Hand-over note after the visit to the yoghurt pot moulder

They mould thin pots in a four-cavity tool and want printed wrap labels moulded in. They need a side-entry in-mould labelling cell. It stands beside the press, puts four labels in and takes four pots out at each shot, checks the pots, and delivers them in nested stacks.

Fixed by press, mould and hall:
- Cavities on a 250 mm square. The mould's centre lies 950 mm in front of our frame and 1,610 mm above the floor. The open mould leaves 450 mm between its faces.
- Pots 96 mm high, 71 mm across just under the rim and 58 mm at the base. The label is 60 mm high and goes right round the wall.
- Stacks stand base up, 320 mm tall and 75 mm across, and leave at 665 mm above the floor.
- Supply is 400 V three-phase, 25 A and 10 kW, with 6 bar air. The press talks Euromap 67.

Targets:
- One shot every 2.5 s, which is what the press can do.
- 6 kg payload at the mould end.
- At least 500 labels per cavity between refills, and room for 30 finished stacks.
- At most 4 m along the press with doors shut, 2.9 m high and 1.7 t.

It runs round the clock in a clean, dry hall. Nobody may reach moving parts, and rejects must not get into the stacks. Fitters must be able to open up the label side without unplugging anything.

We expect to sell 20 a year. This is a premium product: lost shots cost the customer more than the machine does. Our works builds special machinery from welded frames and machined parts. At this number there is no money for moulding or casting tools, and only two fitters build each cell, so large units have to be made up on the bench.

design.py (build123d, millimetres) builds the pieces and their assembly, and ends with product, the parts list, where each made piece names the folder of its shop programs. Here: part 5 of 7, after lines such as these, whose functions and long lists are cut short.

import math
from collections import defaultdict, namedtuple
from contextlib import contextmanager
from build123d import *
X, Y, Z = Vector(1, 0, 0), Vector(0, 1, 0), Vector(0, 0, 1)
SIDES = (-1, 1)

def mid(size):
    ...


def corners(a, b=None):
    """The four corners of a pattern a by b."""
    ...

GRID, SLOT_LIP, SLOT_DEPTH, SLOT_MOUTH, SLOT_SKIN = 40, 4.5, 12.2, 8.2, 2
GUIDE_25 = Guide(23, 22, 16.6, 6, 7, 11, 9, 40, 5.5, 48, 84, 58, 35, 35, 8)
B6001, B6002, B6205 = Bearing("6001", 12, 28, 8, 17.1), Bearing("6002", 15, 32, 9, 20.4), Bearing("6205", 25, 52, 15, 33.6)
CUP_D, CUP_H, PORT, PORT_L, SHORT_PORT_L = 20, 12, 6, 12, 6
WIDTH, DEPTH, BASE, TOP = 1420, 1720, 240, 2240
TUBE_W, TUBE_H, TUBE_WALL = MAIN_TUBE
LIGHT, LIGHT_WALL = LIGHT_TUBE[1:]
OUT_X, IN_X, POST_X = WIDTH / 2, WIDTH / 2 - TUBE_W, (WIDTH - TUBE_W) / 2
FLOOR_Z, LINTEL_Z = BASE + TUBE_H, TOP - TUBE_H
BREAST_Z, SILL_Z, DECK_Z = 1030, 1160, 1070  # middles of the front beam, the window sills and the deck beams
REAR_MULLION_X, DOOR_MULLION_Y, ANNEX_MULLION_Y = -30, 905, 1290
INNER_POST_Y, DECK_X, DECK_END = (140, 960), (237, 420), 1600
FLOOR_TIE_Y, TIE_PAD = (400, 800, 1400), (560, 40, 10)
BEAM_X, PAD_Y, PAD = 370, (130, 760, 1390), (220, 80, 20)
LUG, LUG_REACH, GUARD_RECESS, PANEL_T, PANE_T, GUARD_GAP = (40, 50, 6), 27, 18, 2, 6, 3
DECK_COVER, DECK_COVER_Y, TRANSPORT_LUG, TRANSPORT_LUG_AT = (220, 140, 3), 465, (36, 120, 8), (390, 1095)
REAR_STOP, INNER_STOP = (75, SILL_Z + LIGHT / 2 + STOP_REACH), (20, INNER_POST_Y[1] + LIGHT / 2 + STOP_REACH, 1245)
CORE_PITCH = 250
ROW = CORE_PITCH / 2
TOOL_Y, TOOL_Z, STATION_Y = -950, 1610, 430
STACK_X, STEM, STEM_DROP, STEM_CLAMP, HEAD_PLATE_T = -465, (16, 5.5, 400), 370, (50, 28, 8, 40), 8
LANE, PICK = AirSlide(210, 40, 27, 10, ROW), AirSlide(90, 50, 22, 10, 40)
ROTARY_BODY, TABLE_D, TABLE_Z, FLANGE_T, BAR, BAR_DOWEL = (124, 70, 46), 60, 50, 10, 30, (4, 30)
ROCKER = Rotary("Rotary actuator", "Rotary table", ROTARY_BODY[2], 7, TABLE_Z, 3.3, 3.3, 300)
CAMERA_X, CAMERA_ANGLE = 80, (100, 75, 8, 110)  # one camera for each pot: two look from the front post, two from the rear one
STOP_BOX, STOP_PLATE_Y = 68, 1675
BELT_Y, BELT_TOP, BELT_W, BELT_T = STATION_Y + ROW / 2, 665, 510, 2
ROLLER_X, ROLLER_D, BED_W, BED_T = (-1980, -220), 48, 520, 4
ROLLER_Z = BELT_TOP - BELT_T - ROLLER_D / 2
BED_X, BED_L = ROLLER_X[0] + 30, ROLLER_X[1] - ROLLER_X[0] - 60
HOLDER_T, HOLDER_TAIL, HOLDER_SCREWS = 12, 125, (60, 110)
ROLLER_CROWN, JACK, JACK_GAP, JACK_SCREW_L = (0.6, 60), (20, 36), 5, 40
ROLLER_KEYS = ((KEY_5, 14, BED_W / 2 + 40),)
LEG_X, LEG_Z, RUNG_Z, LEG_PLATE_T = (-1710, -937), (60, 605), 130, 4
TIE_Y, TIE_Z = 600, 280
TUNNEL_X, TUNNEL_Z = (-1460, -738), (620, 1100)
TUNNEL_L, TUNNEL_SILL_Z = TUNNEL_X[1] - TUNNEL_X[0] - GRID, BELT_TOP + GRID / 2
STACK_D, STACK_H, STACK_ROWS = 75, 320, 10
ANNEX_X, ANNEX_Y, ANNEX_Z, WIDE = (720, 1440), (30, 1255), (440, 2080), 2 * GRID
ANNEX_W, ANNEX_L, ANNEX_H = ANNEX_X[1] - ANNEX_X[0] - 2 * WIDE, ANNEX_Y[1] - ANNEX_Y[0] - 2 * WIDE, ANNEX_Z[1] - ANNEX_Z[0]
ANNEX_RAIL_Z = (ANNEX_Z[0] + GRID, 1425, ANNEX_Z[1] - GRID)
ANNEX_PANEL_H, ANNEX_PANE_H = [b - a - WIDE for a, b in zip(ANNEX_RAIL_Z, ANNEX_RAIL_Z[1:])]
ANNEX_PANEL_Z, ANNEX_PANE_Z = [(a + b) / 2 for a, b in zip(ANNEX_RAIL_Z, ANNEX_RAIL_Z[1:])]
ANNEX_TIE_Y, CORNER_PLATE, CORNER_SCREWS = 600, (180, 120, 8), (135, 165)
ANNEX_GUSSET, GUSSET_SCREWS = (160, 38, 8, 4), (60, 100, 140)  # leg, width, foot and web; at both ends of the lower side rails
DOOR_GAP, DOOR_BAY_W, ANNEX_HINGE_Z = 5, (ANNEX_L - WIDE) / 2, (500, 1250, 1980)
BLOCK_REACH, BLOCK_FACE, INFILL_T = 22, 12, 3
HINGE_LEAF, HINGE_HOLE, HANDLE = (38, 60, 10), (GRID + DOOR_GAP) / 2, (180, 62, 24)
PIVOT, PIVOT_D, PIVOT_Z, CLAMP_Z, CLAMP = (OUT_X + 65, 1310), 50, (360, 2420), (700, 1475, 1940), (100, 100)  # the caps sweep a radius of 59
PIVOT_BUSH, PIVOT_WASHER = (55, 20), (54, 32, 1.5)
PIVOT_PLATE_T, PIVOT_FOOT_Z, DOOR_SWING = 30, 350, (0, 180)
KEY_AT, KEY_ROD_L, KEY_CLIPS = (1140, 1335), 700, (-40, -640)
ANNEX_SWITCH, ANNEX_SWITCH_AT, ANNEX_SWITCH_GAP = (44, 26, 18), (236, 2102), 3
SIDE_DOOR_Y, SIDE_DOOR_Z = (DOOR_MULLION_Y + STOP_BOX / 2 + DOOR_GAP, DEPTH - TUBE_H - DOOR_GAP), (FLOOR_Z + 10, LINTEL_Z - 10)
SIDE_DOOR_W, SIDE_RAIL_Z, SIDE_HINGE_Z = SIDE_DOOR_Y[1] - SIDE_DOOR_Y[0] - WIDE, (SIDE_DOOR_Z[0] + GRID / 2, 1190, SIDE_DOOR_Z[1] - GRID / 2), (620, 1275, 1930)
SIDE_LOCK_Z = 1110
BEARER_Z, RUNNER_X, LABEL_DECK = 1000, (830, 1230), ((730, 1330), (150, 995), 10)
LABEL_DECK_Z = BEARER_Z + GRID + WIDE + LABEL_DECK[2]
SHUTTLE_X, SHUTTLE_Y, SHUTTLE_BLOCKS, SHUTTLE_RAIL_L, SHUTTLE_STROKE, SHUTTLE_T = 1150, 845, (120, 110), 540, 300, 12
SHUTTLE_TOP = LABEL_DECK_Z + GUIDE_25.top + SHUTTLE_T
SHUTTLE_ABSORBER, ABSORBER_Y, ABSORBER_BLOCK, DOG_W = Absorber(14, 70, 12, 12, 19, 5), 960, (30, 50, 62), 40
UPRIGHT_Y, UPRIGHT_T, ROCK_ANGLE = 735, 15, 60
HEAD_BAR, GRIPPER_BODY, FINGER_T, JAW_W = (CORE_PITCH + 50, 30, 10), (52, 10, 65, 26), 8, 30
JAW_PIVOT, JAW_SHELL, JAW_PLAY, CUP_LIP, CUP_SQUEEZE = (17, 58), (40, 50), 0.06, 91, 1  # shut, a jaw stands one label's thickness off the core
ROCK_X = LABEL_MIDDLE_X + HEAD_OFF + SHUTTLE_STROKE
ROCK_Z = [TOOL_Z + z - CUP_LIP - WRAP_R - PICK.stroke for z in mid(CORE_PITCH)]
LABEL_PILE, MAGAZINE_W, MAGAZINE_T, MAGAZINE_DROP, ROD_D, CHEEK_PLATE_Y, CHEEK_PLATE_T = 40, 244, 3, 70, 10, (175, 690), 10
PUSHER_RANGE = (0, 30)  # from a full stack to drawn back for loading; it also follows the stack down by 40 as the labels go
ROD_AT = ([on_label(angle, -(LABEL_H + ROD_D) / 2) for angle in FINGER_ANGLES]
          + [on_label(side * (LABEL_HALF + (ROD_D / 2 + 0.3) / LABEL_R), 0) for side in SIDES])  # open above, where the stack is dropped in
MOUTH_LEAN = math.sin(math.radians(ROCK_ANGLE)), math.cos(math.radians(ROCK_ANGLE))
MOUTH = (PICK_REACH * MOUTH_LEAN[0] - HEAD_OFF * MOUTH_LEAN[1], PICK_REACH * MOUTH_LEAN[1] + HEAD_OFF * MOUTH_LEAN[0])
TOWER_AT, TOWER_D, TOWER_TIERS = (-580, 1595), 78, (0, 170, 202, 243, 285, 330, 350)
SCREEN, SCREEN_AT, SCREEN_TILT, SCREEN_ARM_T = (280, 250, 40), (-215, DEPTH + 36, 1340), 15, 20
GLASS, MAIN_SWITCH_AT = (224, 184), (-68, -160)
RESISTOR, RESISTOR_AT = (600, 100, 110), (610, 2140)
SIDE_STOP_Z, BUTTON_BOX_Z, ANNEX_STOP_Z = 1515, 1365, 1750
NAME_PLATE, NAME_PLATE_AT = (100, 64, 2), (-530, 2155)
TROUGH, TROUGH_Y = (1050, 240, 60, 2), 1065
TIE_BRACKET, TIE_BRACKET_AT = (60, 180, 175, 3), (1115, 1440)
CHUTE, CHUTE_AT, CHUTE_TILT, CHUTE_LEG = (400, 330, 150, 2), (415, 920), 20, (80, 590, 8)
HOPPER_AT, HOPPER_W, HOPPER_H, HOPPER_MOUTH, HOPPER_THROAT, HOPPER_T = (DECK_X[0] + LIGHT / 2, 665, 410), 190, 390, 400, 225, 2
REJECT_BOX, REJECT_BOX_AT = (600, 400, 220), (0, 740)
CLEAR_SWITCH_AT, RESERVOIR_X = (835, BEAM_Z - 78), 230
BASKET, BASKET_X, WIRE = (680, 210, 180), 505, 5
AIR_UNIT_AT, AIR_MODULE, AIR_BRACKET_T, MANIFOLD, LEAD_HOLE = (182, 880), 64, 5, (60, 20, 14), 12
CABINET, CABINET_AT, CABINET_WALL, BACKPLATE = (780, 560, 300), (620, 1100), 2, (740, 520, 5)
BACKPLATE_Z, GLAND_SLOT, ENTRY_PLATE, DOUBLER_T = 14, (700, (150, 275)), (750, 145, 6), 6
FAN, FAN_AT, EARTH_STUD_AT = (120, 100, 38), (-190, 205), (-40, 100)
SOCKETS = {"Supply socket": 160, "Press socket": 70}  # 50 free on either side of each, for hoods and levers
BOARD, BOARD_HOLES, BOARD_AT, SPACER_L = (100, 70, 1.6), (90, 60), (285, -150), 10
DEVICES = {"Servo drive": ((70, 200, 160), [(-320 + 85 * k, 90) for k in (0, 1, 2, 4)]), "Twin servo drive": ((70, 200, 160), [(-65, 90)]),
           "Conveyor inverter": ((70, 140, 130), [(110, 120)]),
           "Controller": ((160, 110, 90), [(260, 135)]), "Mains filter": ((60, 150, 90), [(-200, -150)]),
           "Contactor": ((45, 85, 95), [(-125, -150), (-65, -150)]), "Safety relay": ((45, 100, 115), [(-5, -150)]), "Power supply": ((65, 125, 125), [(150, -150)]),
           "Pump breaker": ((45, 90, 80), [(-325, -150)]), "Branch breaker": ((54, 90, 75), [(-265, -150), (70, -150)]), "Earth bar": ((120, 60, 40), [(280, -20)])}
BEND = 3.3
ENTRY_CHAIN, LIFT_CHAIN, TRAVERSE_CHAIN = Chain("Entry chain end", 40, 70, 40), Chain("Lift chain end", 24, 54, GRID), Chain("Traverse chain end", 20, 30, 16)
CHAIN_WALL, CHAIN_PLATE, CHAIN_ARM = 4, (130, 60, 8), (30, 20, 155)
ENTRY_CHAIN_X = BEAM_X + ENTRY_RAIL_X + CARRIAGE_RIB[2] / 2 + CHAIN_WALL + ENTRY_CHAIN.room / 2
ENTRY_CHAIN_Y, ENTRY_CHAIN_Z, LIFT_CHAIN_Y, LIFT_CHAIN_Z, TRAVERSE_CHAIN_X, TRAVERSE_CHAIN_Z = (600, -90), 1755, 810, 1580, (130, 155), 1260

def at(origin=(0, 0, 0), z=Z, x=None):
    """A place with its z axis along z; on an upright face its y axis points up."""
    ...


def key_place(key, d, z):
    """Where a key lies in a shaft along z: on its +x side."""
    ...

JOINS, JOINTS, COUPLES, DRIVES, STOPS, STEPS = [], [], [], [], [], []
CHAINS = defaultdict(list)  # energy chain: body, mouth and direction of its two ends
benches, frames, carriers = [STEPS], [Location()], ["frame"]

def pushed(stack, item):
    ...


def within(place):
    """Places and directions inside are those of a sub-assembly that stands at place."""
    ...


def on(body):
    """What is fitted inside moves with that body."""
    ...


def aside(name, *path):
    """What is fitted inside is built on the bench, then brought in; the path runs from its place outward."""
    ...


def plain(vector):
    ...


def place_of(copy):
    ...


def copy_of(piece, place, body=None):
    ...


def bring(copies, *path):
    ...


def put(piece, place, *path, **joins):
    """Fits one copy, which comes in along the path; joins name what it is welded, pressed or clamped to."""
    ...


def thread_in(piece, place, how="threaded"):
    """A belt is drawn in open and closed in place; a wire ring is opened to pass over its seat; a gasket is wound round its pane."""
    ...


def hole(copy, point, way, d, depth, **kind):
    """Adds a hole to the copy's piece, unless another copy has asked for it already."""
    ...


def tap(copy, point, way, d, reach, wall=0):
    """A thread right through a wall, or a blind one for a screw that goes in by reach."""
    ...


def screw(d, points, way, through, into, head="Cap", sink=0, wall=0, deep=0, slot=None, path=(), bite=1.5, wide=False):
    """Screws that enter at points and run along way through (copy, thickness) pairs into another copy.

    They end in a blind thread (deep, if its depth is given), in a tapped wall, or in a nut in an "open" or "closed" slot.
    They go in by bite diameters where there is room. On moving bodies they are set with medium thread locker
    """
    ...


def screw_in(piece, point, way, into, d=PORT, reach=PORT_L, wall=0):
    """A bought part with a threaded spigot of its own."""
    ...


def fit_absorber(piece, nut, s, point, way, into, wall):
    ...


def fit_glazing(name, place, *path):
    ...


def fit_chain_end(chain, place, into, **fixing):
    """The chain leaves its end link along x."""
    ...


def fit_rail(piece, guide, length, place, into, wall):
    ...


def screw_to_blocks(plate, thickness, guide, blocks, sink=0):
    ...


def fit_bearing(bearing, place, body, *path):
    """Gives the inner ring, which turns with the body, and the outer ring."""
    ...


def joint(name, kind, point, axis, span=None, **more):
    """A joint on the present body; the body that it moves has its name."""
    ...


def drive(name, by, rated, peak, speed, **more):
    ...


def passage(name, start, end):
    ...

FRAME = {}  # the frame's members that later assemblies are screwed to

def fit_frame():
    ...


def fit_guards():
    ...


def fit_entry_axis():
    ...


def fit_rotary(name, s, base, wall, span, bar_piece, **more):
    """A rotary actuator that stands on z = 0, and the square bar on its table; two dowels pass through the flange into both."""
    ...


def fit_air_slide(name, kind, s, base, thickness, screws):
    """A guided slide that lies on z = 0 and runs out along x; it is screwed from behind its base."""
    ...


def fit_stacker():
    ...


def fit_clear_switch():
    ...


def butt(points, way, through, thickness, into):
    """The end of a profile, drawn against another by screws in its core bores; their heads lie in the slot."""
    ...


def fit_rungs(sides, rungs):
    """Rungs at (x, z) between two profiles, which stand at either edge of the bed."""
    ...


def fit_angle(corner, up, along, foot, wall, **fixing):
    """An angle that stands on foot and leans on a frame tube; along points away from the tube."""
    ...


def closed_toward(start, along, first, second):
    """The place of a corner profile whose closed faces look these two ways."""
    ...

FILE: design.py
def fit_tunnel(sides):
    y, top = (BED_W + GRID) / 2, TUNNEL_Z[1] + GRID / 2
    middle, start = sum(TUNNEL_X) / 2, TUNNEL_X[0] + GRID / 2
    posts = {}
    with aside("tunnel", Z * 600):
        fit_glazing("Tunnel roof", at((middle, 0, top)))
        lintels = [put("Tunnel lintel", closed_toward((x, -BED_W / 2, top), Y, X * end, Z), X * end * 30) for end, x in zip(SIDES, TUNNEL_X)]
        for side, name in zip(SIDES, ("front", "rear")):
            cubes = []
            with aside(f"{name} tunnel wall", Y * side * 40):
                fit_glazing("Tunnel side", at((middle, side * y, (top + TUNNEL_SILL_Z) / 2), -Y))
                sill, rail = [put("Tunnel rail", closed_toward((start, side * y, z), X, Y * side, Z * way), Z * way * 30) for way, z in zip(SIDES, (TUNNEL_SILL_Z, top))]
                for end, x in zip(SIDES, TUNNEL_X):
                    posts[side, x] = put("Tunnel post", at((x, side * y, TUNNEL_Z[0])), X * end * 30)
                    screw(8, [(x + end * GRID / 2, side * y, TUNNEL_SILL_Z)], X * -end, [(posts[side, x], GRID)], sill, "Button")
                    cubes.append(put("Corner cube", at((x, side * y, top), Z, X * end if end == side else Y * side), Z * 50))
                    screw(8, [(x, side * y, top + GRID / 2)], -Z, [(cubes[-1], GRID)], posts[side, x], "Button", sink=33)
                    screw(8, [(x + end * GRID / 2, side * y, top)], X * -end, [(cubes[-1], GRID)], rail, "Button", sink=33)
            for cube, lintel, x in zip(cubes, lintels, TUNNEL_X):
                screw(8, [(x, side * (y + GRID / 2), top)], Y * -side, [(cube, GRID)], lintel, "Button", sink=33)
    for (side, x), post in posts.items():
        screw(8, [(x, side * (y + GRID / 2), ROLLER_Z)], Y * -side, [(post, GRID)], sides[side > 0], "Button", slot="open")


def fit_conveyor():
    edge = BED_W / 2
    with within(at((0, BELT_Y, 0))):
        spins = [joint(name, "hinge", (x, 0, ROLLER_Z), -Y) for name, x in zip(("conveyor idler", "conveyor"), ROLLER_X)]
        with aside("conveyor bed", -X * 600):
            sides = [put("Conveyor side", at((BED_X, side * (edge - GRID / 2), ROLLER_Z), X, Y * side), Z * 60) for side in SIDES]
            fit_rungs(sides, [(BED_X + x, ROLLER_Z) for x in (140, BED_L / 2, BED_L - 140)])
            bed = put("Slider bed", at((BED_X, 0, ROLLER_Z + GRID / 2)), Z * 30)
            for side, profile in zip(SIDES, sides):
                points = [(BED_X + x, side * (edge - GRID / 2), BELT_TOP - BELT_T) for x in (60, BED_L / 2 - 60, BED_L - 60)]
                screw(4, points, -Z, [(bed, BED_T)], profile, "Sunk", slot="open")
            rollers = []
            for end, x, spin, piece in zip(SIDES, ROLLER_X, spins, ("Idler roller", "Drive roller")):
                with on(spin):
                    rollers.append(put(piece, at((x, 0, ROLLER_Z), Y, Z), Z * 80))
                for side, profile in zip(SIDES, sides):
                    inner, _ = fit_bearing(B6002, at((x, side * edge, ROLLER_Z), Y * side), spin, Y * side * 70)
                    kind = "Right roller holder" if end != side else "Gearmotor holder" if end > 0 else "Left roller holder"
                    holder = put(kind, at((x, side * (edge + HOLDER_T), ROLLER_Z), Y * -side), Y * side * 70)
                    JOINS.append([inner, rollers[-1], "press"])
                    points = [(x - end * a, side * (edge + HOLDER_T), ROLLER_Z) for a in HOLDER_SCREWS]
                    screw(6, points, Y * -side, [(holder, HOLDER_T)], profile, sink=6.5, slot="open")
            for side, profile in zip(SIDES, sides):
                place = at((ROLLER_X[0] + HOLDER_TAIL + JACK_GAP, side * edge, ROLLER_Z), Y * side, X)
                jack = fit_unit("Jack block", place, 8, [(JACK[0] / 2, 0)], HOLDER_T, profile, head="Button", slot="open")
                with within(place):
                    tap(jack, (JACK[0], 11, HOLDER_T / 2), -X, 5, 0, wall=JACK[0])
                    put("Jack screw", at((JACK_SCREW_L - JACK_GAP, 11, HOLDER_T / 2), X), X * JACK_SCREW_L)
            belt = thread_in("Conveyor belt", at((ROLLER_X[0], 0, ROLLER_Z), -Y))
        for x, name in zip(LEG_X, ("outer", "inner")):
            with aside(f"{name} stand", -X * 100):
                legs = [put("Conveyor leg", at((x, side * (edge - GRID / 2), LEG_Z[0]), Z, X * side), Z * 60) for side in SIDES]
                rung = fit_rungs(legs, [(x, RUNG_Z)] + [(x, TIE_Z - GRID)] * (name == "inner"))[-1]
                for side, leg in zip(SIDES, legs):
                    screw_in("Conveyor foot", (x, side * (edge - GRID / 2), LEG_Z[0]), Z, leg, 8, 20)
            for side, leg, profile in zip(SIDES, legs, sides):
                with within(at((x, side * edge, ROLLER_Z), Y * side)):
                    plate = put("Leg plate", at(), Z * 30)
                    screw(6, [(a, 0, LEG_PLATE_T) for a in mid(100)], -Z, [(plate, LEG_PLATE_T)], profile, "Button", slot="open")
                    screw(6, [(0, b, LEG_PLATE_T) for b in (-60, -160, -270)], -Z, [(plate, LEG_PLATE_T)], leg, "Button", slot="open")
        tie_y = TIE_Y - BELT_Y
        tie = put("Conveyor tie", at((-OUT_X, tie_y, TIE_Z), -X), Z * 50)
        screw(8, [(LEG_X[1], tie_y, TIE_Z + GRID / 2)], -Z, [(tie, GRID)], rung, "Button", slot="open")
        fit_angle((-OUT_X, tie_y, TIE_Z + GRID / 2), Z, -X, tie, FRAME["left bottom"], slot="open")
        with within(at((ROLLER_X[1], 0, ROLLER_Z), Y, Z)), on(spins[1]):
            put("Small key", key_place(*ROLLER_KEYS[0]), X * 60)
        origin = (ROLLER_X[1], edge + HOLDER_T, ROLLER_Z)
        motor = bring([copy_of("Conveyor gearmotor", at(origin, Y)), copy_of("Worm wheel", at(origin, Y, Z), spins[1])], Y * 60)
        with within(at(origin, Y)):
            screw(6, [(x, y, 64) for x, y in corners(58, 46)], -Z, [(motor[0], 64)], holder, wall=HOLDER_T)
        stacks = bring([copy_of("Pot stack", at((STACK_X - (row + 2) * ROW, (lane - 1.5) * ROW, BELT_TOP))) for row in range(STACK_ROWS) for lane in range(4)], Z * 50)
        JOINS.extend([stack, belt, "rests"] for stack in stacks)
        fit_tunnel(sides)
    COUPLES.append({"follows": spins[0], "drive": spins[1], "between": rollers, "belt": belt})
    drive(spins[1], motor, 15, 30, 47 * 6)


ANNEX = {}


def fit_infill(piece, w, h, edges):
    """A panel screwed to blocks in the slots round it; edges: (profile, direction into the opening, places along the edge)."""
    holders = []
    for profile, inward, spots in edges:
        for along in spots:
            with within(at(inward * -(w if inward.X else h) / 2 + Z.cross(inward) * along, Z, inward)):
                holders.append(put("Panel block", at(), X * 20))
                screw(5, [(8, -16, 0)], -X, [(holders[-1], 8)], profile, slot="open")
    panel = put(piece, at((0, 0, BLOCK_FACE)), Z * 30)
    for holder in holders:
        with pushed(frames, place_of(holder)):
            screw(5, [(BLOCK_REACH, 0, BLOCK_FACE + INFILL_T)], -Z, [(panel, INFILL_T)], holder, "Button")
    return panel


def fit_handle(place, into, slot):
    with within(place):
        handle = put("Bow handle", at(), Z * 30)
        screw(6, [(0, y, HANDLE[1]) for y in mid(HANDLE[0] - 20)], -Z, [(handle, HANDLE[1])], into, sink=HANDLE[1] - 9, slot=slot)


def fit_hinges(door, places, post, stile, **fixing):
    for place in places:
        with within(place):
            fixed, moving = bring([copy_of("Hinge frame leaf", at()), copy_of("Hinge door leaf", at(), door)], Z * 30)
            screw(6, [(-HINGE_HOLE, y, HINGE_LEAF[2]) for y in mid(32)], -Z, [(fixed, HINGE_LEAF[2])], post, "Button", sink=4, **fixing)
            with on(door):
                screw(6, [(HINGE_HOLE, y, HINGE_LEAF[2]) for y in mid(32)], -Z, [(moving, HINGE_LEAF[2])], stile, "Button", sink=4, slot="open")


def fit_lock(piece, place, into, **fixing):
    return fit_unit(piece, place, 4, [(0, y) for y in mid(70)], 20, into, sink=6, **fixing)


def fit_gusset(corner, along, rail, post):
    """It stands on the rail, which runs away from the post along that way."""
    leg, _, foot, _ = ANNEX_GUSSET
    with within(at(corner, along.cross(Z), along)):
        gusset = put("Annex gusset", at(), (X + Y) * 30)
        for way, out, profile in ((X, Y, rail), (Y, X, post)):
            screw(8, [way * reach + out * foot for reach in GUSSET_SCREWS], -out, [(gusset, foot)], profile, "Button", slot="open", path=[out * leg])

def fit_annex_wall(name, posts):
    """The front or rear wall, seen from outside: x across, y up, z outward, about the middle of its panes."""
    half = ANNEX_W / 2
    with aside(f"annex {name}", Z * 60):
        fit_glazing("Annex", at((0, ANNEX_PANE_Z, 0)))
        places = [(y, 0) for y in ANNEX_RAIL_Z] + [(BEARER_Z, -GRID)]
        rails = [put("Annex rail", at((-half, y, z), X, -Z), Y * (30 if y > ANNEX_PANE_Z else -30)) for y, z in places]
        uprights = [put(piece, at((side * (half + GRID), ANNEX_Z[0], -GRID / 2), Y, X if side > 0 else Z), X * side * 40) for side, piece in zip(SIDES, posts)]
        for side, post in zip(SIDES, uprights):
            for rail, (y, z) in zip(rails, places):
                butt([(side * (half + WIDE), y + dy, z) for dy in mid(GRID)], X * -side, post, WIDE, rail)
        with within(at((0, ANNEX_PANEL_Z, 0))):
            spots = (-365, 0, 365)
            edges = [(uprights[0], X, spots), (uprights[1], -X, spots), (rails[0], Y, (0,)), (rails[1], -Y, (0,))]
            ANNEX[name] = fit_infill(f"Annex {name} panel", ANNEX_W, ANNEX_PANEL_H, edges)
    return uprights, rails


def fit_annex_door(hinge_post, lock_post):
    half, axis_x = ANNEX_L / 2, ANNEX_X[1] + DOOR_GAP / 2
    door = joint("annex door", "hinge", (axis_x, ANNEX_Y[0] - HINGE_LEAF[2], ANNEX_HINGE_Z[1]), -Z, DOOR_SWING, holds_by="hand")
    lock_z = ANNEX_RAIL_Z[1] - GRID / 2
    lock = fit_lock("Door lock", at((ANNEX_X[1] - 1.5 * GRID, ANNEX_Y[1] - WIDE, lock_z), -Y, -X), lock_post, slot="open")
    with on(door), within(at((axis_x + HINGE_HOLE, sum(ANNEX_Y) / 2, 0), X)), aside("annex door", Z * 60):
        upper = put("Upper muntin", at((0, ANNEX_RAIL_Z[1] + GRID, 0), Y, -Z))
        bays = [side * (DOOR_BAY_W + WIDE) / 2 for side in SIDES]
        for side, x in zip(SIDES, bays):
            fit_glazing("Door", at((x, ANNEX_PANE_Z, 0)), X * side * 30)
        middle = put("Door lock rail", at((-half, ANNEX_RAIL_Z[1], 0), X, -Z), -Y * 30)
        lower = put("Lower muntin", at((0, ANNEX_RAIL_Z[0] + GRID, 0), Y, -Z), -Y * 30)
        bottom, top = [put("Door rail", at((-side * half, y, 0), X * side, -Z), Y * side * 30) for side, y in zip(SIDES, ANNEX_RAIL_Z[::2])]
        for side, y, rail, muntin in zip(SIDES, ANNEX_Z, (bottom, top), (lower, upper)):
            butt([(x, y, 0) for x in mid(GRID)], Y * -side, rail, WIDE, muntin)
        stiles = [put(piece, at((side * (half + GRID), ANNEX_Z[0], 0), Y, -Z), X * side * 40) for side, piece in zip(SIDES, ("Door hinge stile", "Door handle stile"))]
        for side, stile, x in zip(SIDES, stiles, bays):
            put("Wide stile cap", at((side * (half + GRID), ANNEX_Z[1], 0), Y, -Z), Y * 20, press=[stile])
            for rail, y in zip((bottom, middle, top), ANNEX_RAIL_Z):
                butt([(side * (half + WIDE), y + math.copysign(GRID / 2, y - ANNEX_PANEL_Z), 0)], X * -side, stile, WIDE, rail)
            with within(at((x, ANNEX_PANEL_Z, 0))):
                fit_infill("Door panel", DOOR_BAY_W, ANNEX_PANEL_H, [(stile, X * -side, mid(600)), (lower, X * side, mid(600))])
        fit_handle(at((half + 60, 1340, GRID / 2)), stiles[1], "closed")
        fit_bush("Short cable bush", (0, ANNEX_STOP_Z, GRID / 2), -Z, upper, GRID)
        fit_stop(at((0, ANNEX_STOP_Z, GRID / 2), Z, Y), upper, slot="closed")
        target = fit_lock("Lock target", at((half - 54, lock_z, -GRID / 2), -Z, Y), middle, slot="open")
    fit_hinges(door, [at((axis_x, ANNEX_Y[0], z), -Y) for z in ANNEX_HINGE_Z], hinge_post, stiles[0], slot="closed")
    STOPS.append({"joint": door, "at": 0, "between": [target, lock]})


def fit_wrap_head(name, bar):
    """Gripper, jaws and suction cup on the head bar's face: x along the bar, y toward the label, z toward the arm."""
    _, low, high, t = GRIPPER_BODY
    pivots = [Vector(x, JAW_PIVOT[1], t) for x in mid(2 * JAW_PIVOT[0])]
    jaws = [joint(f"{name} jaw {k}", "hinge", pivot, Z * side, (0, 90)) for k, side, pivot in zip("ab", SIDES, pivots)]
    opened = [Pos(pivot) * Rot(0, 0, -90 * side) for side, pivot in zip(SIDES, pivots)]
    body, *fingers = bring([copy_of("Wrap gripper", at()), *[copy_of("Gripper finger", place, jaw) for place, jaw in zip(opened, jaws)]], Z * 30)
    screw(5, [(x, low + HEAD_BAR[1] / 2, -HEAD_BAR[2]) for x in mid(28)], Z, [(bar, HEAD_BAR[2])], body)
    with within(at((0, high, 0), Y, -X)):
        thickness, reach = CUP_LIP - CUP_H - high, t + FINGER_T + JAW_W / 2
        bracket = put("Cup bracket", at(), Z * 30)
        screw(4, [(0, y, thickness) for y in (7, 19)], -Z, [(bracket, thickness)], body, sink=4.5)
        tap(bracket, (0, reach, thickness), -Z, PORT, SHORT_PORT_L, wall=thickness)
        bring([copy_of(piece, at((0, reach, thickness))) for piece in ("Label cup", "Label cup lip")], Z * 30)
        put("Small air fitting", at((0, reach, 0), -Z), -Z * 25)
        passage("label cup", (0, reach, thickness + 8), (0, reach, -10))
    for side, jaw, place, finger in zip(SIDES, jaws, opened, fingers):
        with on(jaw), within(place):
            shell = put("Wrap jaw" if side > 0 else "Left wrap jaw", at((0, 0, FINGER_T + JAW_W / 2), Z * side, X * side), Z * 40)
            screw(4, [(0, y, FINGER_T + JAW_W) for y in (1, 15)], -Z, [(shell, JAW_W)], finger, deep=6)
        drive(jaw, (body, finger), 0.25, 0.25, 600)  # one piston works both fingers; each is listed with half its torque


def fit_magazine(name, beam):
    """About the printed face of the first label; the stack rises along z."""
    with aside(f"{name} magazine", Y * 60):
        mouth = put("Magazine mouth", at((0, 0, -MAGAZINE_T)))
        rods = bring([copy_of("Magazine rod", at((x, y, 0))) for x, y in ROD_AT], Z * 30)
        pushes = joint(f"{name} pusher", "slide", (0, 0, LABEL_PILE), Z, PUSHER_RANGE)
        with on(pushes):
            pusher = put("Label pusher", at((0, 0, LABEL_PILE)), Z * 50)
        back = put("Magazine back", at((0, 0, WIDE)), Z * 30)
        tap(pusher, (0, 0, LABEL_PILE + 8), -Z, 6, 8, wall=8)
        barrel, rod = bring([copy_of("Pusher cylinder", at((0, 0, WIDE + MAGAZINE_T))), copy_of("Pusher rod", at((0, 0, LABEL_PILE + 8)), pushes)], Z * 60)
        drive(pushes, (barrel, rod), 10, 10, 50)
        screw(3, [(x, 0, WIDE + MAGAZINE_T + 6) for x in mid(36)], -Z, [(barrel, 6)], back, wall=MAGAZINE_T)
        ends = ((mouth, -MAGAZINE_T, Z), (back, WIDE + MAGAZINE_T, -Z))
        for plate, z, way in ends:
            for rod, (x, y) in zip(rods, ROD_AT):
                screw(4, [(x, y, z)], way, [(plate, MAGAZINE_T)], rod, "Button")
        put("Label stack", at(), Y * WIDE, rests=[mouth, *rods[:2]])  # refilled through the annex door, with the shuttle run in toward the arm
    for plate, z, way in ends:
        screw(6, [(x, -MAGAZINE_DROP, z) for x in mid(140)], way, [(plate, MAGAZINE_T)], beam, "Button", slot="open")


def fit_label_unit():
    rail_x, t = SHUTTLE_X - SHUTTLE_STROKE / 2, LABEL_DECK[2]
    slides = joint("label transfer", "slide", (SHUTTLE_X, SHUTTLE_Y, SHUTTLE_TOP), -X, (0, SHUTTLE_STROKE))
    deck = put("Label deck", at((0, 0, LABEL_DECK_Z - t)))
    for y in mid(SHUTTLE_BLOCKS[1]):
        fit_rail("Shuttle rail", GUIDE_25, SHUTTLE_RAIL_L, at((rail_x, SHUTTLE_Y + y, LABEL_DECK_Z)), deck, t)
    cylinder = bring([copy_of("Shuttle cylinder", at((rail_x, SHUTTLE_Y, LABEL_DECK_Z))), copy_of("Shuttle piston", at((SHUTTLE_X, SHUTTLE_Y, LABEL_DECK_Z)), slides)], Z * 60)
    screw(6, [(rail_x + x, SHUTTLE_Y, LABEL_DECK_Z + 8) for x in mid(SHUTTLE_RAIL_L - 26)], -Z, [(cylinder[0], 8)], deck, wall=t)
    drive(slides, cylinder, 188, 188, 1000)
    with on(slides):
        blocks = bring([copy_of("Shuttle block", at((SHUTTLE_X + x, SHUTTLE_Y + y, LABEL_DECK_Z))) for x, y in corners(*SHUTTLE_BLOCKS)], X * 250)
        with aside("shuttle", Z * 40):
            base = put("Shuttle base", at((SHUTTLE_X, SHUTTLE_Y, SHUTTLE_TOP - SHUTTLE_T)))
            upright = put("Shuttle upright", at((ROCK_X, UPRIGHT_Y + UPRIGHT_T, SHUTTLE_TOP), -Y), Z * 30)
            screw(6, [(ROCK_X + x, UPRIGHT_Y + UPRIGHT_T / 2, SHUTTLE_TOP - SHUTTLE_T) for x in (90, 160, 230)], Z, [(base, SHUTTLE_T)], upright)
        screw_to_blocks(base, SHUTTLE_T, GUIDE_25, blocks)
        screw(5, [(SHUTTLE_X + x, SHUTTLE_Y, SHUTTLE_TOP) for x in mid(74)], -Z, [(base, SHUTTLE_T)], cylinder[1], deep=7)
        for row, z in zip(("lower", "upper"), ROCK_Z):
            with within(at((ROCK_X, UPRIGHT_Y, z), -Y, Z)):
                rocks, bar = fit_rotary(f"{row} rock", ROCKER, upright, UPRIGHT_T, (-ROCK_ANGLE, 0), "Rock bar")
                fit_manifold(at((0, 0, -UPRIGHT_T), -Z), upright, wall=UPRIGHT_T)
            with on(rocks), within(at((ROCK_X - BAR / 2, STATION_Y, z), -X, Z)):
                picks, table = fit_air_slide(f"{row} pick", "Pick", PICK, bar, BAR, [(x, 0) for x in mid(14)])
                fit_manifold(at((0, 150, -BAR), -Z, Y), bar)
            with on(picks), within(at((ROCK_X - BAR / 2 - PICK.body - PICK.table, STATION_Y, z), -X)):
                with aside(f"{row} wrapping heads", Z * 30):
                    head_bar = put("Head bar", at())
                    for x, lane in zip(mid(CORE_PITCH), ("rear", "front")):
                        with within(at((x, 0, HEAD_BAR[2]))):
                            fit_wrap_head(f"{row} {lane}", head_bar)
                screw(5, [(x, GRIPPER_BODY[1] + HEAD_BAR[1] / 2, HEAD_BAR[2]) for x in mid(34)], -Z, [(head_bar, HEAD_BAR[2])], table, deep=9)
    length, _, high = ABSORBER_BLOCK
    for side, x in zip(SIDES, (SHUTTLE_X - SHUTTLE_STROKE, SHUTTLE_X)):
        face = x + side * (DOG_W / 2 + SHUTTLE_ABSORBER.nose)
        with aside(f"shuttle stop at {x}", Z * 80):
            holder = put("Absorber block", at((face + side * length / 2, ABSORBER_Y, LABEL_DECK_Z)))
            fit_absorber("Shuttle absorber", "Absorber nut", SHUTTLE_ABSORBER, (face, ABSORBER_Y, SHUTTLE_TOP - SHUTTLE_T / 2), X * side, holder, length)
        screw(6, [(face + side * length / 2, ABSORBER_Y + y, LABEL_DECK_Z + high) for y in mid(34)], -Z, [(holder, high)], deck, wall=t)
    lean = Vector(MOUTH_LEAN[0], 0, MOUTH_LEAN[1])
    rows = [at((ROCK_X + MOUTH[0], STATION_Y, z + MOUTH[1]), lean, Y) for z in ROCK_Z]
    with aside("magazine rack", X * 200):
        beams = []
        for row, place in zip(("lower", "upper"), rows):
            with within(place), aside(f"{row} magazines", Z * 250):
                beams.append(put("Magazine beam", at((CHEEK_PLATE_Y[0] - STATION_Y, -MAGAZINE_DROP, GRID), X, -Y)))
                for x, lane in zip(mid(CORE_PITCH), ("front", "rear")):
                    with within(at((x, 0, 0))):
                        fit_magazine(f"{row} {lane}", beams[-1])
        cheeks = []
        for side, y in zip(SIDES, CHEEK_PLATE_Y):
            cheeks.append(put("Magazine cheek", at((ROCK_X, y + (side > 0) * CHEEK_PLATE_T, LABEL_DECK_Z), -Y), Y * side * 30))
            for beam, place in zip(beams, rows):
                with within(place):
                    points = [(y + side * CHEEK_PLATE_T - STATION_Y, -MAGAZINE_DROP, GRID + z) for z in mid(GRID)]
                    screw(8, points, X * -side, [(cheeks[-1], CHEEK_PLATE_T)], beam, "Button")
    for side, y, cheek in zip(SIDES, CHEEK_PLATE_Y, cheeks):
        screw(5, [(ROCK_X + x, y + side * CHEEK_PLATE_T / 2, LABEL_DECK_Z - t) for x in (115, 165, 215)], Z, [(deck, t)], cheek)
    return deck


def fit_annex():
    middle_x, plate_t = sum(ANNEX_X) / 2, CORNER_PLATE[2]
    rail_x = (ANNEX_X[0] + GRID, ANNEX_X[1] - GRID)
    put("Pivot washer", at((*PIVOT, PIVOT_Z[0] - PIVOT_WASHER[2])), Z * 30)
    put("Pivot bush", at((*PIVOT, PIVOT_Z[0])), Z * 30, press=[FRAME["pivot foot"]])
    column = put("Pivot column", at((*PIVOT, PIVOT_Z[0])), Z * 30)
    with aside("pivot head", Z * 200):
        top_plate = put("Pivot plate", at((*PIVOT, TOP)))
        put("Pivot bush", at((*PIVOT, TOP + PIVOT_PLATE_T - PIVOT_BUSH[1])), Z * 30, press=[top_plate])
    points = [(POST_X + x, PIVOT[1] - 22 + y, TOP + PIVOT_PLATE_T) for x in mid(36) for y in (-85, 0, 85)]
    screw(6, points, -Z, [(top_plate, PIVOT_PLATE_T)], FRAME["right top"], sink=4, wall=TUBE_WALL)
    with aside("annex", -Y * 30, X * 300):
        fit_glazing("Annex roof", at((middle_x, sum(ANNEX_Y) / 2, ANNEX_Z[1] - GRID / 2)))
        side_rails = {(i, k): put("Annex side rail", at((rail_x[i], ANNEX_Y[0] + WIDE, ANNEX_RAIL_Z[2 * k]), Y), X * SIDES[i] * 30) for k in (1, 0) for i in (0, 1)}
        floor_z = ANNEX_Z[0] + WIDE
        floor = put("Annex floor", at((middle_x, sum(ANNEX_Y) / 2, floor_z)), Z * 30)
        for i, side in enumerate(SIDES):
            points = [(rail_x[i] - side * GRID / 2, sum(ANNEX_Y) / 2 + y, floor_z + INFILL_T) for y in (-450, 0, 450)]
            screw(6, points, -Z, [(floor, INFILL_T)], side_rails[i, 0], "Button", slot="open")
        walls = []
        for side, y, name, posts in zip(SIDES, ANNEX_Y, ("front", "rear"), (("Annex latch post", "Annex hinge post"), ("Annex lock post", "Annex column post"))):
            with within(at((middle_x, y - side * GRID / 2, 0), Y * side)):
                uprights, rails = fit_annex_wall(name, posts)
            walls.append((uprights[::-side], rails))
            if name == "front":
                runners = [put("Deck runner", at((x, ANNEX_Y[0] + GRID, BEARER_Z + WIDE), Y), Z * 30) for x in RUNNER_X]
            for runner, x in zip(runners, RUNNER_X):
                screw(8, [(x, y - side * 60, BEARER_Z + GRID + WIDE)], -Z, [(runner, WIDE)], rails[3], slot="open", path=[Y * -side * 100])
        plates = {}
        for (i, k), side_rail in side_rails.items():
            for j, (uprights, rails) in enumerate(walls):
                corner, across, along, out = Vector(ANNEX_X[i], ANNEX_Y[j], ANNEX_Z[k]), X * -SIDES[i], Y * -SIDES[j], Z * SIDES[k]
                with aside(f"annex corner {len(plates) + 1}", out * 30):
                    plates[i, j, k] = plate = put("Corner plate", at(corner, out, across if across.cross(along) == out else along))
                    if i and k:
                        put("Annex eye", at(corner + across * 105 + along * 130 + out * plate_t, across), out * 30, weld=[plate])
                in_rails = [fixing for reach in CORNER_SCREWS for fixing in ((20, reach, side_rail, "open"), (reach, 20, rails[2 * k], "open"))]
                for a, b, into, slot in ((20, 60, uprights[i], None), (60, 20, uprights[i], None), *in_rails):
                    screw(8, [corner + across * a + along * b + out * plate_t], -out, [(plate, plate_t)], into, "Button", slot=slot)
                if not k:
                    fit_gusset(corner + across * (GRID / 2) + (along + Z) * WIDE, along, side_rail, uprights[i])
        tie = put("Annex tie", at((ANNEX_X[0], ANNEX_TIE_Y, ANNEX_RAIL_Z[2] - WIDE), X), -Z * 30)
        for i, x in enumerate(rail_x):
            points = [(x + d, ANNEX_TIE_Y + d, ANNEX_Z[1] - 2 * WIDE) for d in mid(GRID)]
            screw(8, points, Z, [(tie, WIDE)], side_rails[i, 1], slot="open")
        fit_unit("Valve terminal", at((1150, ANNEX_TIE_Y + GRID, ANNEX_RAIL_Z[2] - WIDE - GRID / 2), Y), 4, [(x, 0) for x in mid(200)], 25, tie, slot="open", path=[-Y * 100])
        fit_earth(at((900, ANNEX_TIE_Y + GRID, ANNEX_RAIL_Z[2] - WIDE - GRID / 2), Y, -Z), tie, slot="open")
        with aside("label unit", Z * 10, X * 800):
            deck = fit_label_unit()
        for runner, x in zip(runners, RUNNER_X):
            screw(8, [(x, y, LABEL_DECK_Z) for y in (165, 715)], -Z, [(deck, LABEL_DECK[2])], runner, "Button", slot="open")
        saddles = []
        for z in CLAMP_Z:
            saddles.append(put("Clamp saddle", at((*PIVOT, z - GRID)), Y * 30))
            depth = PIVOT[1] - 1 - ANNEX_Y[1]
            points = [(rail_x[0] + x, PIVOT[1] - 1, z) for x in mid(GRID)]
            screw(8, points, -Y, [(saddles[-1], depth)], walls[1][0][0], sink=depth - 14, slot="closed")
    for saddle, z in zip(saddles, CLAMP_Z):
        cap = put("Clamp cap", at((*PIVOT, z - GRID)), Y * 40, clamp=[column])
        screw(8, [(PIVOT[0] + a, PIVOT[1] + 38, z + b) for a, b in corners(74, 54)], -Y, [(cap, 37), (None, 2)], saddle, sink=9)
    # With this angle unscrewed, annex and column swing out by 90 degrees in their bushes for service; they are listed with the frame
    fit_angle((OUT_X, ANNEX_Y[0] + 98, ANNEX_Z[1] + plate_t), Z, X, plates[0, 0, 1], FRAME["front right"], deep=plate_t)
    t = ANNEX_SWITCH[2]
    fit_unit("Annex switch", at((OUT_X, *ANNEX_SWITCH_AT), X), 4, [(x, 0) for x in mid(28)], t, FRAME["right top"], sink=4.5, wall=TUBE_WALL)
    fit_unit("Switch key", at((OUT_X + 1.5 * t + ANNEX_SWITCH_GAP, ANNEX_SWITCH_AT[0], ANNEX_Z[1])), 4, [(0, y) for y in mid(28)], ANNEX_SWITCH[1] + 4, side_rails[0, 1], slot="open")
    fit_handle(at((ANNEX_X[1] - 60, ANNEX_Y[0], 1295), -Y), walls[0][0][1], "closed")
    with within(at((KEY_AT[0], ANNEX_Y[1] - GRID / 2 + BLOCK_FACE + INFILL_T, KEY_AT[1]), Y)):
        rod, _ = bring([copy_of("Key rod", at()), copy_of("Key grip", at())], Z * 30)
        screw(3, [(x, y, 5) for x, y in zip(mid(36), KEY_CLIPS)], -Z, [(rod, 5)], ANNEX["rear"], wall=INFILL_T)
    fit_annex_door(walls[0][0][1], walls[1][0][1])


def fit_side_door():
    half, axis_y = SIDE_DOOR_W / 2, SIDE_DOOR_Y[1] + DOOR_GAP / 2
    door = joint("side door", "hinge", (-OUT_X - HINGE_LEAF[2], axis_y, SIDE_HINGE_Z[1]), -Z, DOOR_SWING, holds_by="hand")
    low, middle, high = SIDE_RAIL_Z
    lock = fit_lock("Door lock", at((LIGHT - OUT_X, DOOR_MULLION_Y + 15, SIDE_LOCK_Z), X, -Y), FRAME["door mullion"], wall=LIGHT_WALL)
    with on(door), within(at((GRID / 2 - OUT_X, sum(SIDE_DOOR_Y) / 2, 0), -X)), aside("side door", Z * 80):
        fit_glazing("Side door", at((0, (middle + high) / 2, 0)))
        rails = [put("Side door rail", at((-half, y, 0), X, -Z), Y * (30 if y > middle else -30)) for y in SIDE_RAIL_Z]
        stiles = [put("Side door stile", at((side * (half + GRID / 2), SIDE_DOOR_Z[0], 0), Y, X * side), X * side * 40) for side in SIDES]
        for side, stile in zip(SIDES, stiles):
            put("Stile cap", at((side * (half + GRID / 2), SIDE_DOOR_Z[1], 0), Y, X), Y * 20, press=[stile])
            for rail, y in zip(rails, SIDE_RAIL_Z):
                butt([(side * (half + GRID), y, 0)], X * -side, stile, GRID, rail)
        with within(at((0, (low + middle) / 2, 0))):
            fit_infill("Side door panel", SIDE_DOOR_W, middle - low - GRID, [(stile, X * -side, mid(500)) for side, stile in zip(SIDES, stiles)])
        fit_handle(at((half + GRID / 2, 1380, GRID / 2)), stiles[1], "open")
        target = fit_lock("Lock target", at((half + GRID / 2, SIDE_LOCK_Z, -GRID / 2), -Z), stiles[1], slot="open")
    fit_hinges(door, [at((-OUT_X, axis_y, z), -X) for z in SIDE_HINGE_Z], FRAME["rear left"], stiles[0], wall=TUBE_WALL)
    STOPS.append({"joint": door, "at": 0, "between": [target, lock]})


def fit_stop(place, into, **fixing):
    with within(place):
        box, lid, _ = bring([copy_of(piece, at()) for piece in ("Stop box", "Stop box lid", "Stop button")], Z * 30)
        screw(4, [(d * 1.2, d, 53) for d in mid(GRID)], -Z, [(lid, 26), (box, 27)], into, sink=24, **fixing)


def fit_unit(piece, place, d, points, thickness, into, **fixing):
    """A bought unit or a plate, screwed down through its foot."""
    with within(place):
        unit = put(piece, at(), Z * 25)
        screw(d, [(x, y, thickness) for x, y in points], -Z, [(unit, thickness)], into, **fixing)
    return unit


def fit_bush(piece, outside, inward, through, thickness):
    """Lines the hole by which a lead passes through a member."""
    hole(through, outside, inward, LEAD_HOLE, thickness)
    put(piece, at(outside, inward), inward * (thickness + 5), press=[through])


def fit_earth(place, into, **fixing):
    fit_unit("Earth lug", place, 6, [(0, 0)], 2, into, **fixing)


def fit_manifold(place, into, **fixing):
    fit_unit("Air manifold", place, 4, [(x, 0) for x in mid(MANIFOLD[0] - 10)], MANIFOLD[2], into, **fixing)


def fit_reject_way():
    """Rejected pots slide down the chute and drop through the hopper into a box on the floor, which is drawn out under the side door."""
    face = DECK_X[0] - LIGHT / 2
    chute = put("Reject chute", at((face - CHUTE[1] / 2, *CHUTE_AT), Z, Y) * Rot(0, CHUTE_TILT, 0), -X * 20, -Z * 60, Y * 40, -X * 900)
    screw(4, [(face - CHUTE[3], y, DECK_Z - 8) for y in (295, 335, 375)], X, [(chute, CHUTE[3])], FRAME["Deck beam"], "Button", wall=LIGHT_WALL)
    fit_unit("Chute leg", at((-LIGHT / 2, *CHUTE_AT), -X), 4, [(a, b + 30 - CHUTE_LEG[1]) for a, b in corners(56, 40)], CHUTE_LEG[2], FRAME["keel"], wall=LIGHT_WALL)
    with within(at(HOPPER_AT)):
        with aside("hopper", X * 100, -Z * 60, X * 250, Z * 60, X * 600):
            back = put("Hopper back", at((0, 0, 0), X))
            walls = [put("Hopper wall", at((0, y, 0), -Y), -X * 30, weld=[back]) for y in (HOPPER_T - HOPPER_W / 2, HOPPER_W / 2)]
            up = Vector(HOPPER_THROAT - HOPPER_MOUTH, 0, HOPPER_H).normalized()
            put("Hopper slope", at((-HOPPER_THROAT, 0, 0), up.cross(Y), up), -X * 30, weld=walls)
        points = [(HOPPER_T, y, DECK_Z - HOPPER_AT[2] + z) for y, z in corners(HOPPER_W - 40, 20)]
        screw(4, points, -X, [(back, HOPPER_T)], FRAME["Deck beam"], "Button", wall=LIGHT_WALL)
    put("Reject box", at((*REJECT_BOX_AT, 0)), Y * 400, -X * 1100)


def fit_cameras():
    long, _, wall, length = CAMERA_ANGLE
    for side, y, post in zip(SIDES, INNER_POST_Y, ("Camera post", "Traverse post")):
        corner = y + side * (long - 25)
        for z in (TOOL_Z - ROW, TOOL_Z + ROW):
            bracket = put("Camera bracket", at((LIGHT / 2, corner, z - side * length / 2), Z * side, Y * -side), X * 30)
            screw(4, [(LIGHT / 2 + wall, y + a, z + b) for a, b in corners(28, 88)], -X, [(bracket, wall)], FRAME[post], wall=LIGHT_WALL)
            fit_unit("Camera", at((CAMERA_X, corner - side * wall, z), Y * -side), 4, [(0, b) for b in mid(92)], 5, bracket, wall=wall)


def fit_cabinet():
    """Its lid faces the side door, across an aisle 950 deep."""
    w, h, d = CABINET
    top = BACKPLATE_Z + BACKPLATE[2]
    with within(at((*CABINET_AT, FLOOR_Z + h / 2), -X)):
        with aside("cabinet", Y * 5, X * 300, -Z * 600):
            box = put("Cabinet", at())
            with aside("backplate", Z * d):
                plate = put("Backplate", at((0, 0, BACKPLATE_Z)))
                for piece, (size, places) in DEVICES.items():
                    for x, y in places:
                        fit_unit(piece, at((x, y, top)), 4, [(0, y) for y in mid(size[1] + 16)], 2, plate, wall=BACKPLATE[2])
                points = [Vector(BOARD_AT[0] + x, BOARD_AT[1] + y, top) for x, y in corners(*BOARD_HOLES)]
                spacers = [screw_in("Board spacer", point, -Z, plate, 3, 5, wall=BACKPLATE[2]) for point in points]
                board = put("Fuse board", at((*BOARD_AT, top + SPACER_L)), Z * 30)
                for spacer, point in zip(spacers, points):
                    screw(3, [point + Z * (SPACER_L + BOARD[2])], -Z, [(board, BOARD[2])], spacer, deep=6)
            screw(6, [(x, y, top) for x, y in corners(BACKPLATE[0] - 24, BACKPLATE[1] - 24)], -Z, [(plate, BACKPLATE[2])], box, "Button", deep=11, wide=True)
            for piece, z in SOCKETS.items():
                hole(box, (w / 2, -170, z), -X, 25, DOUBLER_T)
                fit_unit(piece, at((w / 2, -170, z), X, Z), 4, [(0, y) for y in mid(96)], 4, box, head="Button", wall=DOUBLER_T)
            fit_unit("Cabinet fan", at((-w / 2, *FAN_AT), -X), 4, corners(FAN[0] - 10), 6, box, head="Button", wall=DOUBLER_T)
            fit_earth(at((w / 2 - DOUBLER_T, *EARTH_STUD_AT), -X, Z), box, wall=DOUBLER_T, path=[Z * 15, X * d])
        for pad, y in zip(FRAME["tie pads"][1:], FLOOR_TIE_Y[1:]):
            screw(8, [(CABINET_AT[1] - y, CABINET_WALL - h / 2, z) for z in (140, 180)], -Y, [(box, CABINET_WALL)], pad, "Button", deep=TIE_PAD[2])
        fit_unit("Cable entry plate", at((0, h / 2, sum(GLAND_SLOT[1]) / 2), Y, -Z), 5, corners(90, GLAND_SLOT[0] + 25), ENTRY_PLATE[2], box, head="Button", wall=DOUBLER_T)
        fit_unit("Cabinet lid", at((0, 0, d)), 5, corners(w - 160, h - 18), CABINET_WALL, box, head="Button", wall=6)
    fit_unit("Vacuum pump", at((165, FLOOR_TIE_Y[0], FLOOR_Z)), 6, [(x, 0) for x in mid(196)], 12, FRAME["tie pads"][0], deep=TIE_PAD[2])
    fit_unit("Vacuum reservoir", at((RESERVOIR_X, TUBE_W, BASE + TUBE_H / 2), Y, Z), 4, corners(24, 316), 4, FRAME["front bottom"], wall=TUBE_WALL)
    fit_earth(at((IN_X, DEPTH - TUBE_H + 30, 700), -X, Z), FRAME["rear right"], wall=TUBE_WALL)
    fit_unit("Cable basket", at((BASKET_X, 5, FLOOR_Z)), 6, [(x, 32) for x in mid(100)], 3, FRAME["front bottom"], head="Button", wall=TUBE_WALL)
    deck = DECK_Z + LIGHT / 2
    tray = fit_unit("Cable trough", at((DECK_X[1], TROUGH_Y, deck), Z, Y), 4, [(x, y) for x in (-370, 50, 350) for y in mid(30)], TROUGH[3], FRAME["Trough beam"], head="Button", wall=LIGHT_WALL)
    cover = put("Deck cover", at((sum(DECK_X) / 2, DECK_COVER_Y, deck)), Z * 30)
    for x, beam in zip(DECK_X, ("Deck beam", "Trough beam")):
        screw(4, [(x, DECK_COVER_Y + y, deck + DECK_COVER[2]) for y in mid(100)], -Z, [(cover, DECK_COVER[2])], FRAME[beam], "Button", wall=LIGHT_WALL, wide=True)
    t = TIE_BRACKET[3]
    tie_bracket = put("Tie bracket", at((-LIGHT / 2 - t, *TIE_BRACKET_AT), -Y, Z), -X * 30)
    screw(4, [(-LIGHT / 2 - t, INNER_POST_Y[1], TIE_BRACKET_AT[1] + z) for z in mid(32)], X, [(tie_bracket, t)], FRAME["Traverse post"], "Button", wall=LIGHT_WALL)
    with within(at((DECK_X[1], ENTRY_CHAIN_Y[0], deck + TROUGH[3]))):
        anchor, t = put("Chain plate", at(), Z * 80), CHAIN_PLATE[2]
        screw(4, [(x, y, t) for x, y in corners(24, 40)], -Z, [(anchor, t), (tray, TROUGH[3])], FRAME["Trough beam"], wall=LIGHT_WALL)
        fit_chain_end(ENTRY_CHAIN, at((ENTRY_CHAIN_X - DECK_X[1], 0, t), Z, Y), anchor, wall=t)
    fit_unit("Valve terminal", at((DECK_X[0], 1250, deck), Z, Y), 4, [(x, 0) for x in mid(200)], 25, FRAME["Deck beam"], wall=LIGHT_WALL)
    x, z = AIR_UNIT_AT
    bracket = fit_unit("Air bracket", at((x, DECK_END, z), -Y), 4, [(a - 45, DECK_Z - z + b) for a, b in corners(90, 28)], AIR_BRACKET_T, FRAME["bearer"], wall=LIGHT_WALL)
    with within(at((x, DECK_END, z), Y)):
        knobs = [at((k * AIR_MODULE, 43, 5 + AIR_MODULE / 2), Y) for k in (0, 1)]
        unit, *_ = bring([copy_of("Air unit", at()), *[copy_of("Air unit knob", knob) for knob in knobs]], Z * 150)
        screw(5, [(a, 0, 5) for a in mid(3 * AIR_MODULE + 16)], -Z, [(unit, 5)], bracket, wall=AIR_BRACKET_T)
        fit_unit("Main isolator", at((*MAIN_SWITCH_AT, 0)), 4, [(0, a) for a in mid(116)], 4, bracket, wall=AIR_BRACKET_T)
    for side in SIDES:
        place = at((BEAM_X + side * TUBE_W / 2, *RESISTOR_AT), X * side, Y)
        fit_unit("Braking resistor", place, 6, [(x + 50, 0) for x in mid(RESISTOR[0] + 130)], 2, FRAME["roof"], head="Button", wall=TUBE_WALL, wide=True)
    for z in (SIDE_STOP_Z, BUTTON_BOX_Z):
        fit_bush("Long cable bush", (-OUT_X, DOOR_MULLION_Y, z), X, FRAME["door mullion"], LIGHT)
    fit_bush("Long cable bush", (SCREEN_AT[0], DEPTH, SILL_Z), -Y, FRAME["Rear sill"], LIGHT)
    fit_stop(at((REAR_STOP[0], STOP_PLATE_Y, REAR_STOP[1]), Y), FRAME["stop plate"], wall=LUG[2])
    fit_stop(at(INNER_STOP, -X, Z), FRAME["inner stop plate"], wall=LUG[2])


def fit_fittings():
    fit_side_door()
    fit_stop(at((-OUT_X, DOOR_MULLION_Y, SIDE_STOP_Z), -X, Z), FRAME["door mullion"], wall=LIGHT_WALL)
    fit_unit("Button box", at((-OUT_X, DOOR_MULLION_Y, BUTTON_BOX_Z), -X), 4, [(0, y) for y in mid(148)], 36, FRAME["door mullion"], sink=20, wall=LIGHT_WALL)
    fit_unit("Name plate", at((NAME_PLATE_AT[0], DEPTH, NAME_PLATE_AT[1]), Y), 4, corners(NAME_PLATE[0] - 14, NAME_PLATE[1] - 14), NAME_PLATE[2],
             FRAME["rear top"], head="Button", wall=TUBE_WALL)
    with within(at((*TOWER_AT, TOP))):
        with aside("signal tower", Z * 100):
            bracket = put("Tower bracket", at())
            base, *_ = bring([copy_of(piece, at((0, 0, 5))) for piece in ("Tower base", "Clear lamp", "Blue lamp", "Red lamp", "Green lamp", "Tower cap")], Z * 30)
            screw(4, [(x, y, 0) for x, y in corners(38)], Z, [(bracket, 5)], base)
        screw(6, [(x, DEPTH - TUBE_W / 2 - TOWER_AT[1], 5) for x in mid(50)], -Z, [(bracket, 5)], FRAME["rear top"], "Button", wall=TUBE_WALL)
    screen = at(SCREEN_AT, Y) * Rot(-SCREEN_TILT, 0, 0)
    arms = {}
    with aside("touch panel", Y * 100):
        case, glass = bring([copy_of("Touch panel", screen), copy_of("Touch glass", screen)])
        JOINS.append([glass, case, "glue"])
        for x in mid(SCREEN[0] - 60):
            arms[x] = put("Screen arm", at((SCREEN_AT[0] + x - SCREEN_ARM_T / 2, DEPTH, SILL_Z), X), -Y * 30)
            with within(screen):
                screw(5, [(-x, y, -16) for y in (45, 0)], Z, [(arms[x], 16)], case)
    for x, arm in arms.items():
        screw(4, [(SCREEN_AT[0] + x, DEPTH + 16, SILL_Z + z) for z in (-15, 0, 15)], -Y, [(arm, 16)], FRAME["Rear sill"], wall=LIGHT_WALL)


fit_frame()
fit_entry_axis()
fit_reject_way()
fit_cabinet()
fit_cameras()
fit_stacker()
fit_clear_switch()
fit_conveyor()
fit_guards()
fit_annex()
fit_fittings()


# -------- Cables and hoses ------------------------------------------------------------------------------------

CABLES = []
LEAD, EARTH, HOSE, PALE_HOSE, DARK_HOSE = "black rubber", "#8fb020 plastic", "#3048b0 plastic", "#e4e4e6 plastic", "#202020 plastic"


def cable(d, finish, *runs):
    """Each run is a body, a start on it and straight moves with bends between; from one run to the next the cable makes a loop."""
    through = []
    for body, start, *moves in runs:
        here = Vector(start)
        stations = [(here, moves[0])]
        for before, after in zip(moves, moves[1:]):
            here += before
            reach = BEND * d * math.tan(math.radians(before.get_angle(after)) / 2)
            stations += [(here - before.normalized() * reach, before), (here + after.normalized() * reach, after)]
        stations.append((here + moves[-1], moves[-1]))
        through += [[body, plain(point), plain(way.normalized())] for point, way in stations]
    CABLES.append({"d": d, "finish": finish, "through": through})


def piercings(middle):
    """Where upright leads pass the level of the entry plate, measured from its middle."""
    for lead in CABLES:
        points = [Vector(point) - middle for _, point, _ in lead["through"]]
        for a, b in zip(points, points[1:]):
            if (a.Z < 0) != (b.Z < 0) and abs(a.X) < ENTRY_PLATE[1] / 2 and abs(a.Y) < ENTRY_PLATE[0] / 2:
                yield (a.X, a.Y, 0), lead["d"]


for chain, ((first, start, out), (second, end, back)) in CHAINS.items():
    cable(chain.room, DARK_HOSE, (first, start, out * 5), (second, end + back * 5, -back * 5))

# All leads to the annex cross beside its column, in a bow with the slack for its swing
SWING = (X * 170, Z * 450, -X * 90)

cable(12, LEAD, ("frame", (460, 725, 510), Y * 40, -Z * 90, Y * 80, Vector(55, 80, 0), Y * 365, -X * 155, Z * 600, X * 90, Y * 220, -Z * 320, Y * 130, -X * 160))  # supply socket to main switch
cable(12, LEAD, ("frame", (503, 1315, 590), -X * 143, Y * 155, Z * 320, -Y * 100, Z * 110, -X * 120, Y * 270, X * 90, -Z * 280, -X * 40))  # filter to main switch
cable(10, LEAD, ("frame", (503, 1280, 470), -X * 43, Z * 100, -Y * 70, -Z * 67.5, X * 38))  # filter to first contactor
cable(10, LEAD, ("frame", (498, 1235, 557.5), -X * 38, -Z * 77.5, -Y * 80, Z * 77.5, X * 38))  # first to second contactor
cable(10, LEAD, ("frame", (433, 1415, 685), -X * 33, -Y * 70, X * 33))  # to the next drive
cable(10, LEAD, ("frame", (433, 1330, 685), -X * 33, -Y * 70, X * 33))  # to the next drive
cable(10, LEAD, ("frame", (433, 1245, 685), -X * 33, -Y * 70, X * 33))  # to the next drive
cable(10, LEAD, ("frame", (433, 1160, 685), -X * 103, -Y * 70, X * 103))  # to the next drive
cable(10, LEAD, ("frame", (498, 1170, 502.5), -X * 168, Y * 70, Z * 112.5, -Y * 97, X * 70, Z * 70, X * 33))  # contactors to the drives
cable(10, LEAD, ("frame", (433, 1435, 685), -X * 93, -Y * 80, -Z * 125, Y * 70, X * 173))  # 400 V to the breaker of the pump
cable(10, LEAD, ("frame", (433, 1058, 685), -X * 93, -Y * 98, -Z * 125, Y * 70, X * 178))  # 400 V to the breaker of the inverter
cable(7, LEAD, ("frame", (518, 1030, 500), -X * 83, -Y * 80, Z * 245, Y * 50, X * 28))  # breaker to inverter
cable(5, LEAD, ("frame", (433, 1102, 855), -X * 53, -Y * 94, X * 83))  # 24 V and bus to the inverter

cable(7, LEAD, ("frame", (503, 1320, 470), -X * 63, -Z * 55, X * 50, Z * 85, Y * 55, X * 28))  # filter to the breaker of the power supply
cable(7, LEAD, ("frame", (518, 1365, 560), -X * 28, -Y * 120, -Z * 77.5, -X * 50, -Y * 295, X * 28))  # breaker to power supply
cable(6, LEAD, ("frame", (468, 950, 577.5), -X * 23, Z * 47.5, X * 110, -Y * 93, -Z * 85.5, X * 20))  # 24 V to the fuse board
cable(5, LEAD, ("frame", (575, 773, 547), -X * 30, -Y * 48, Z * 228, -X * 60, Y * 55, X * 18))  # F1 to the controller
cable(5, LEAD, ("frame", (575, 773, 530), -X * 240, Y * 300, Z * 155, X * 98))  # F2 to the drives
cable(5, LEAD, ("frame", (575, 773, 513), -X * 115, -Z * 98, Y * 324, Z * 80, X * 18))  # F3 to the safety relay
cable(4, LEAD, ("frame", (478, 1115, 495), -X * 28, Z * 62.5, Y * 50, X * 30, Y * 50, X * 18))  # coil of the first contactor
cable(4, LEAD, ("frame", (478, 1120, 565), -X * 48, -Z * 95, Y * 31, X * 50, Z * 32.5, X * 18))  # coil of the second contactor
cable(5, LEAD, ("frame", (478, 1095, 565), -X * 148, Z * 210, -Y * 225, X * 173))  # stop chain and its state
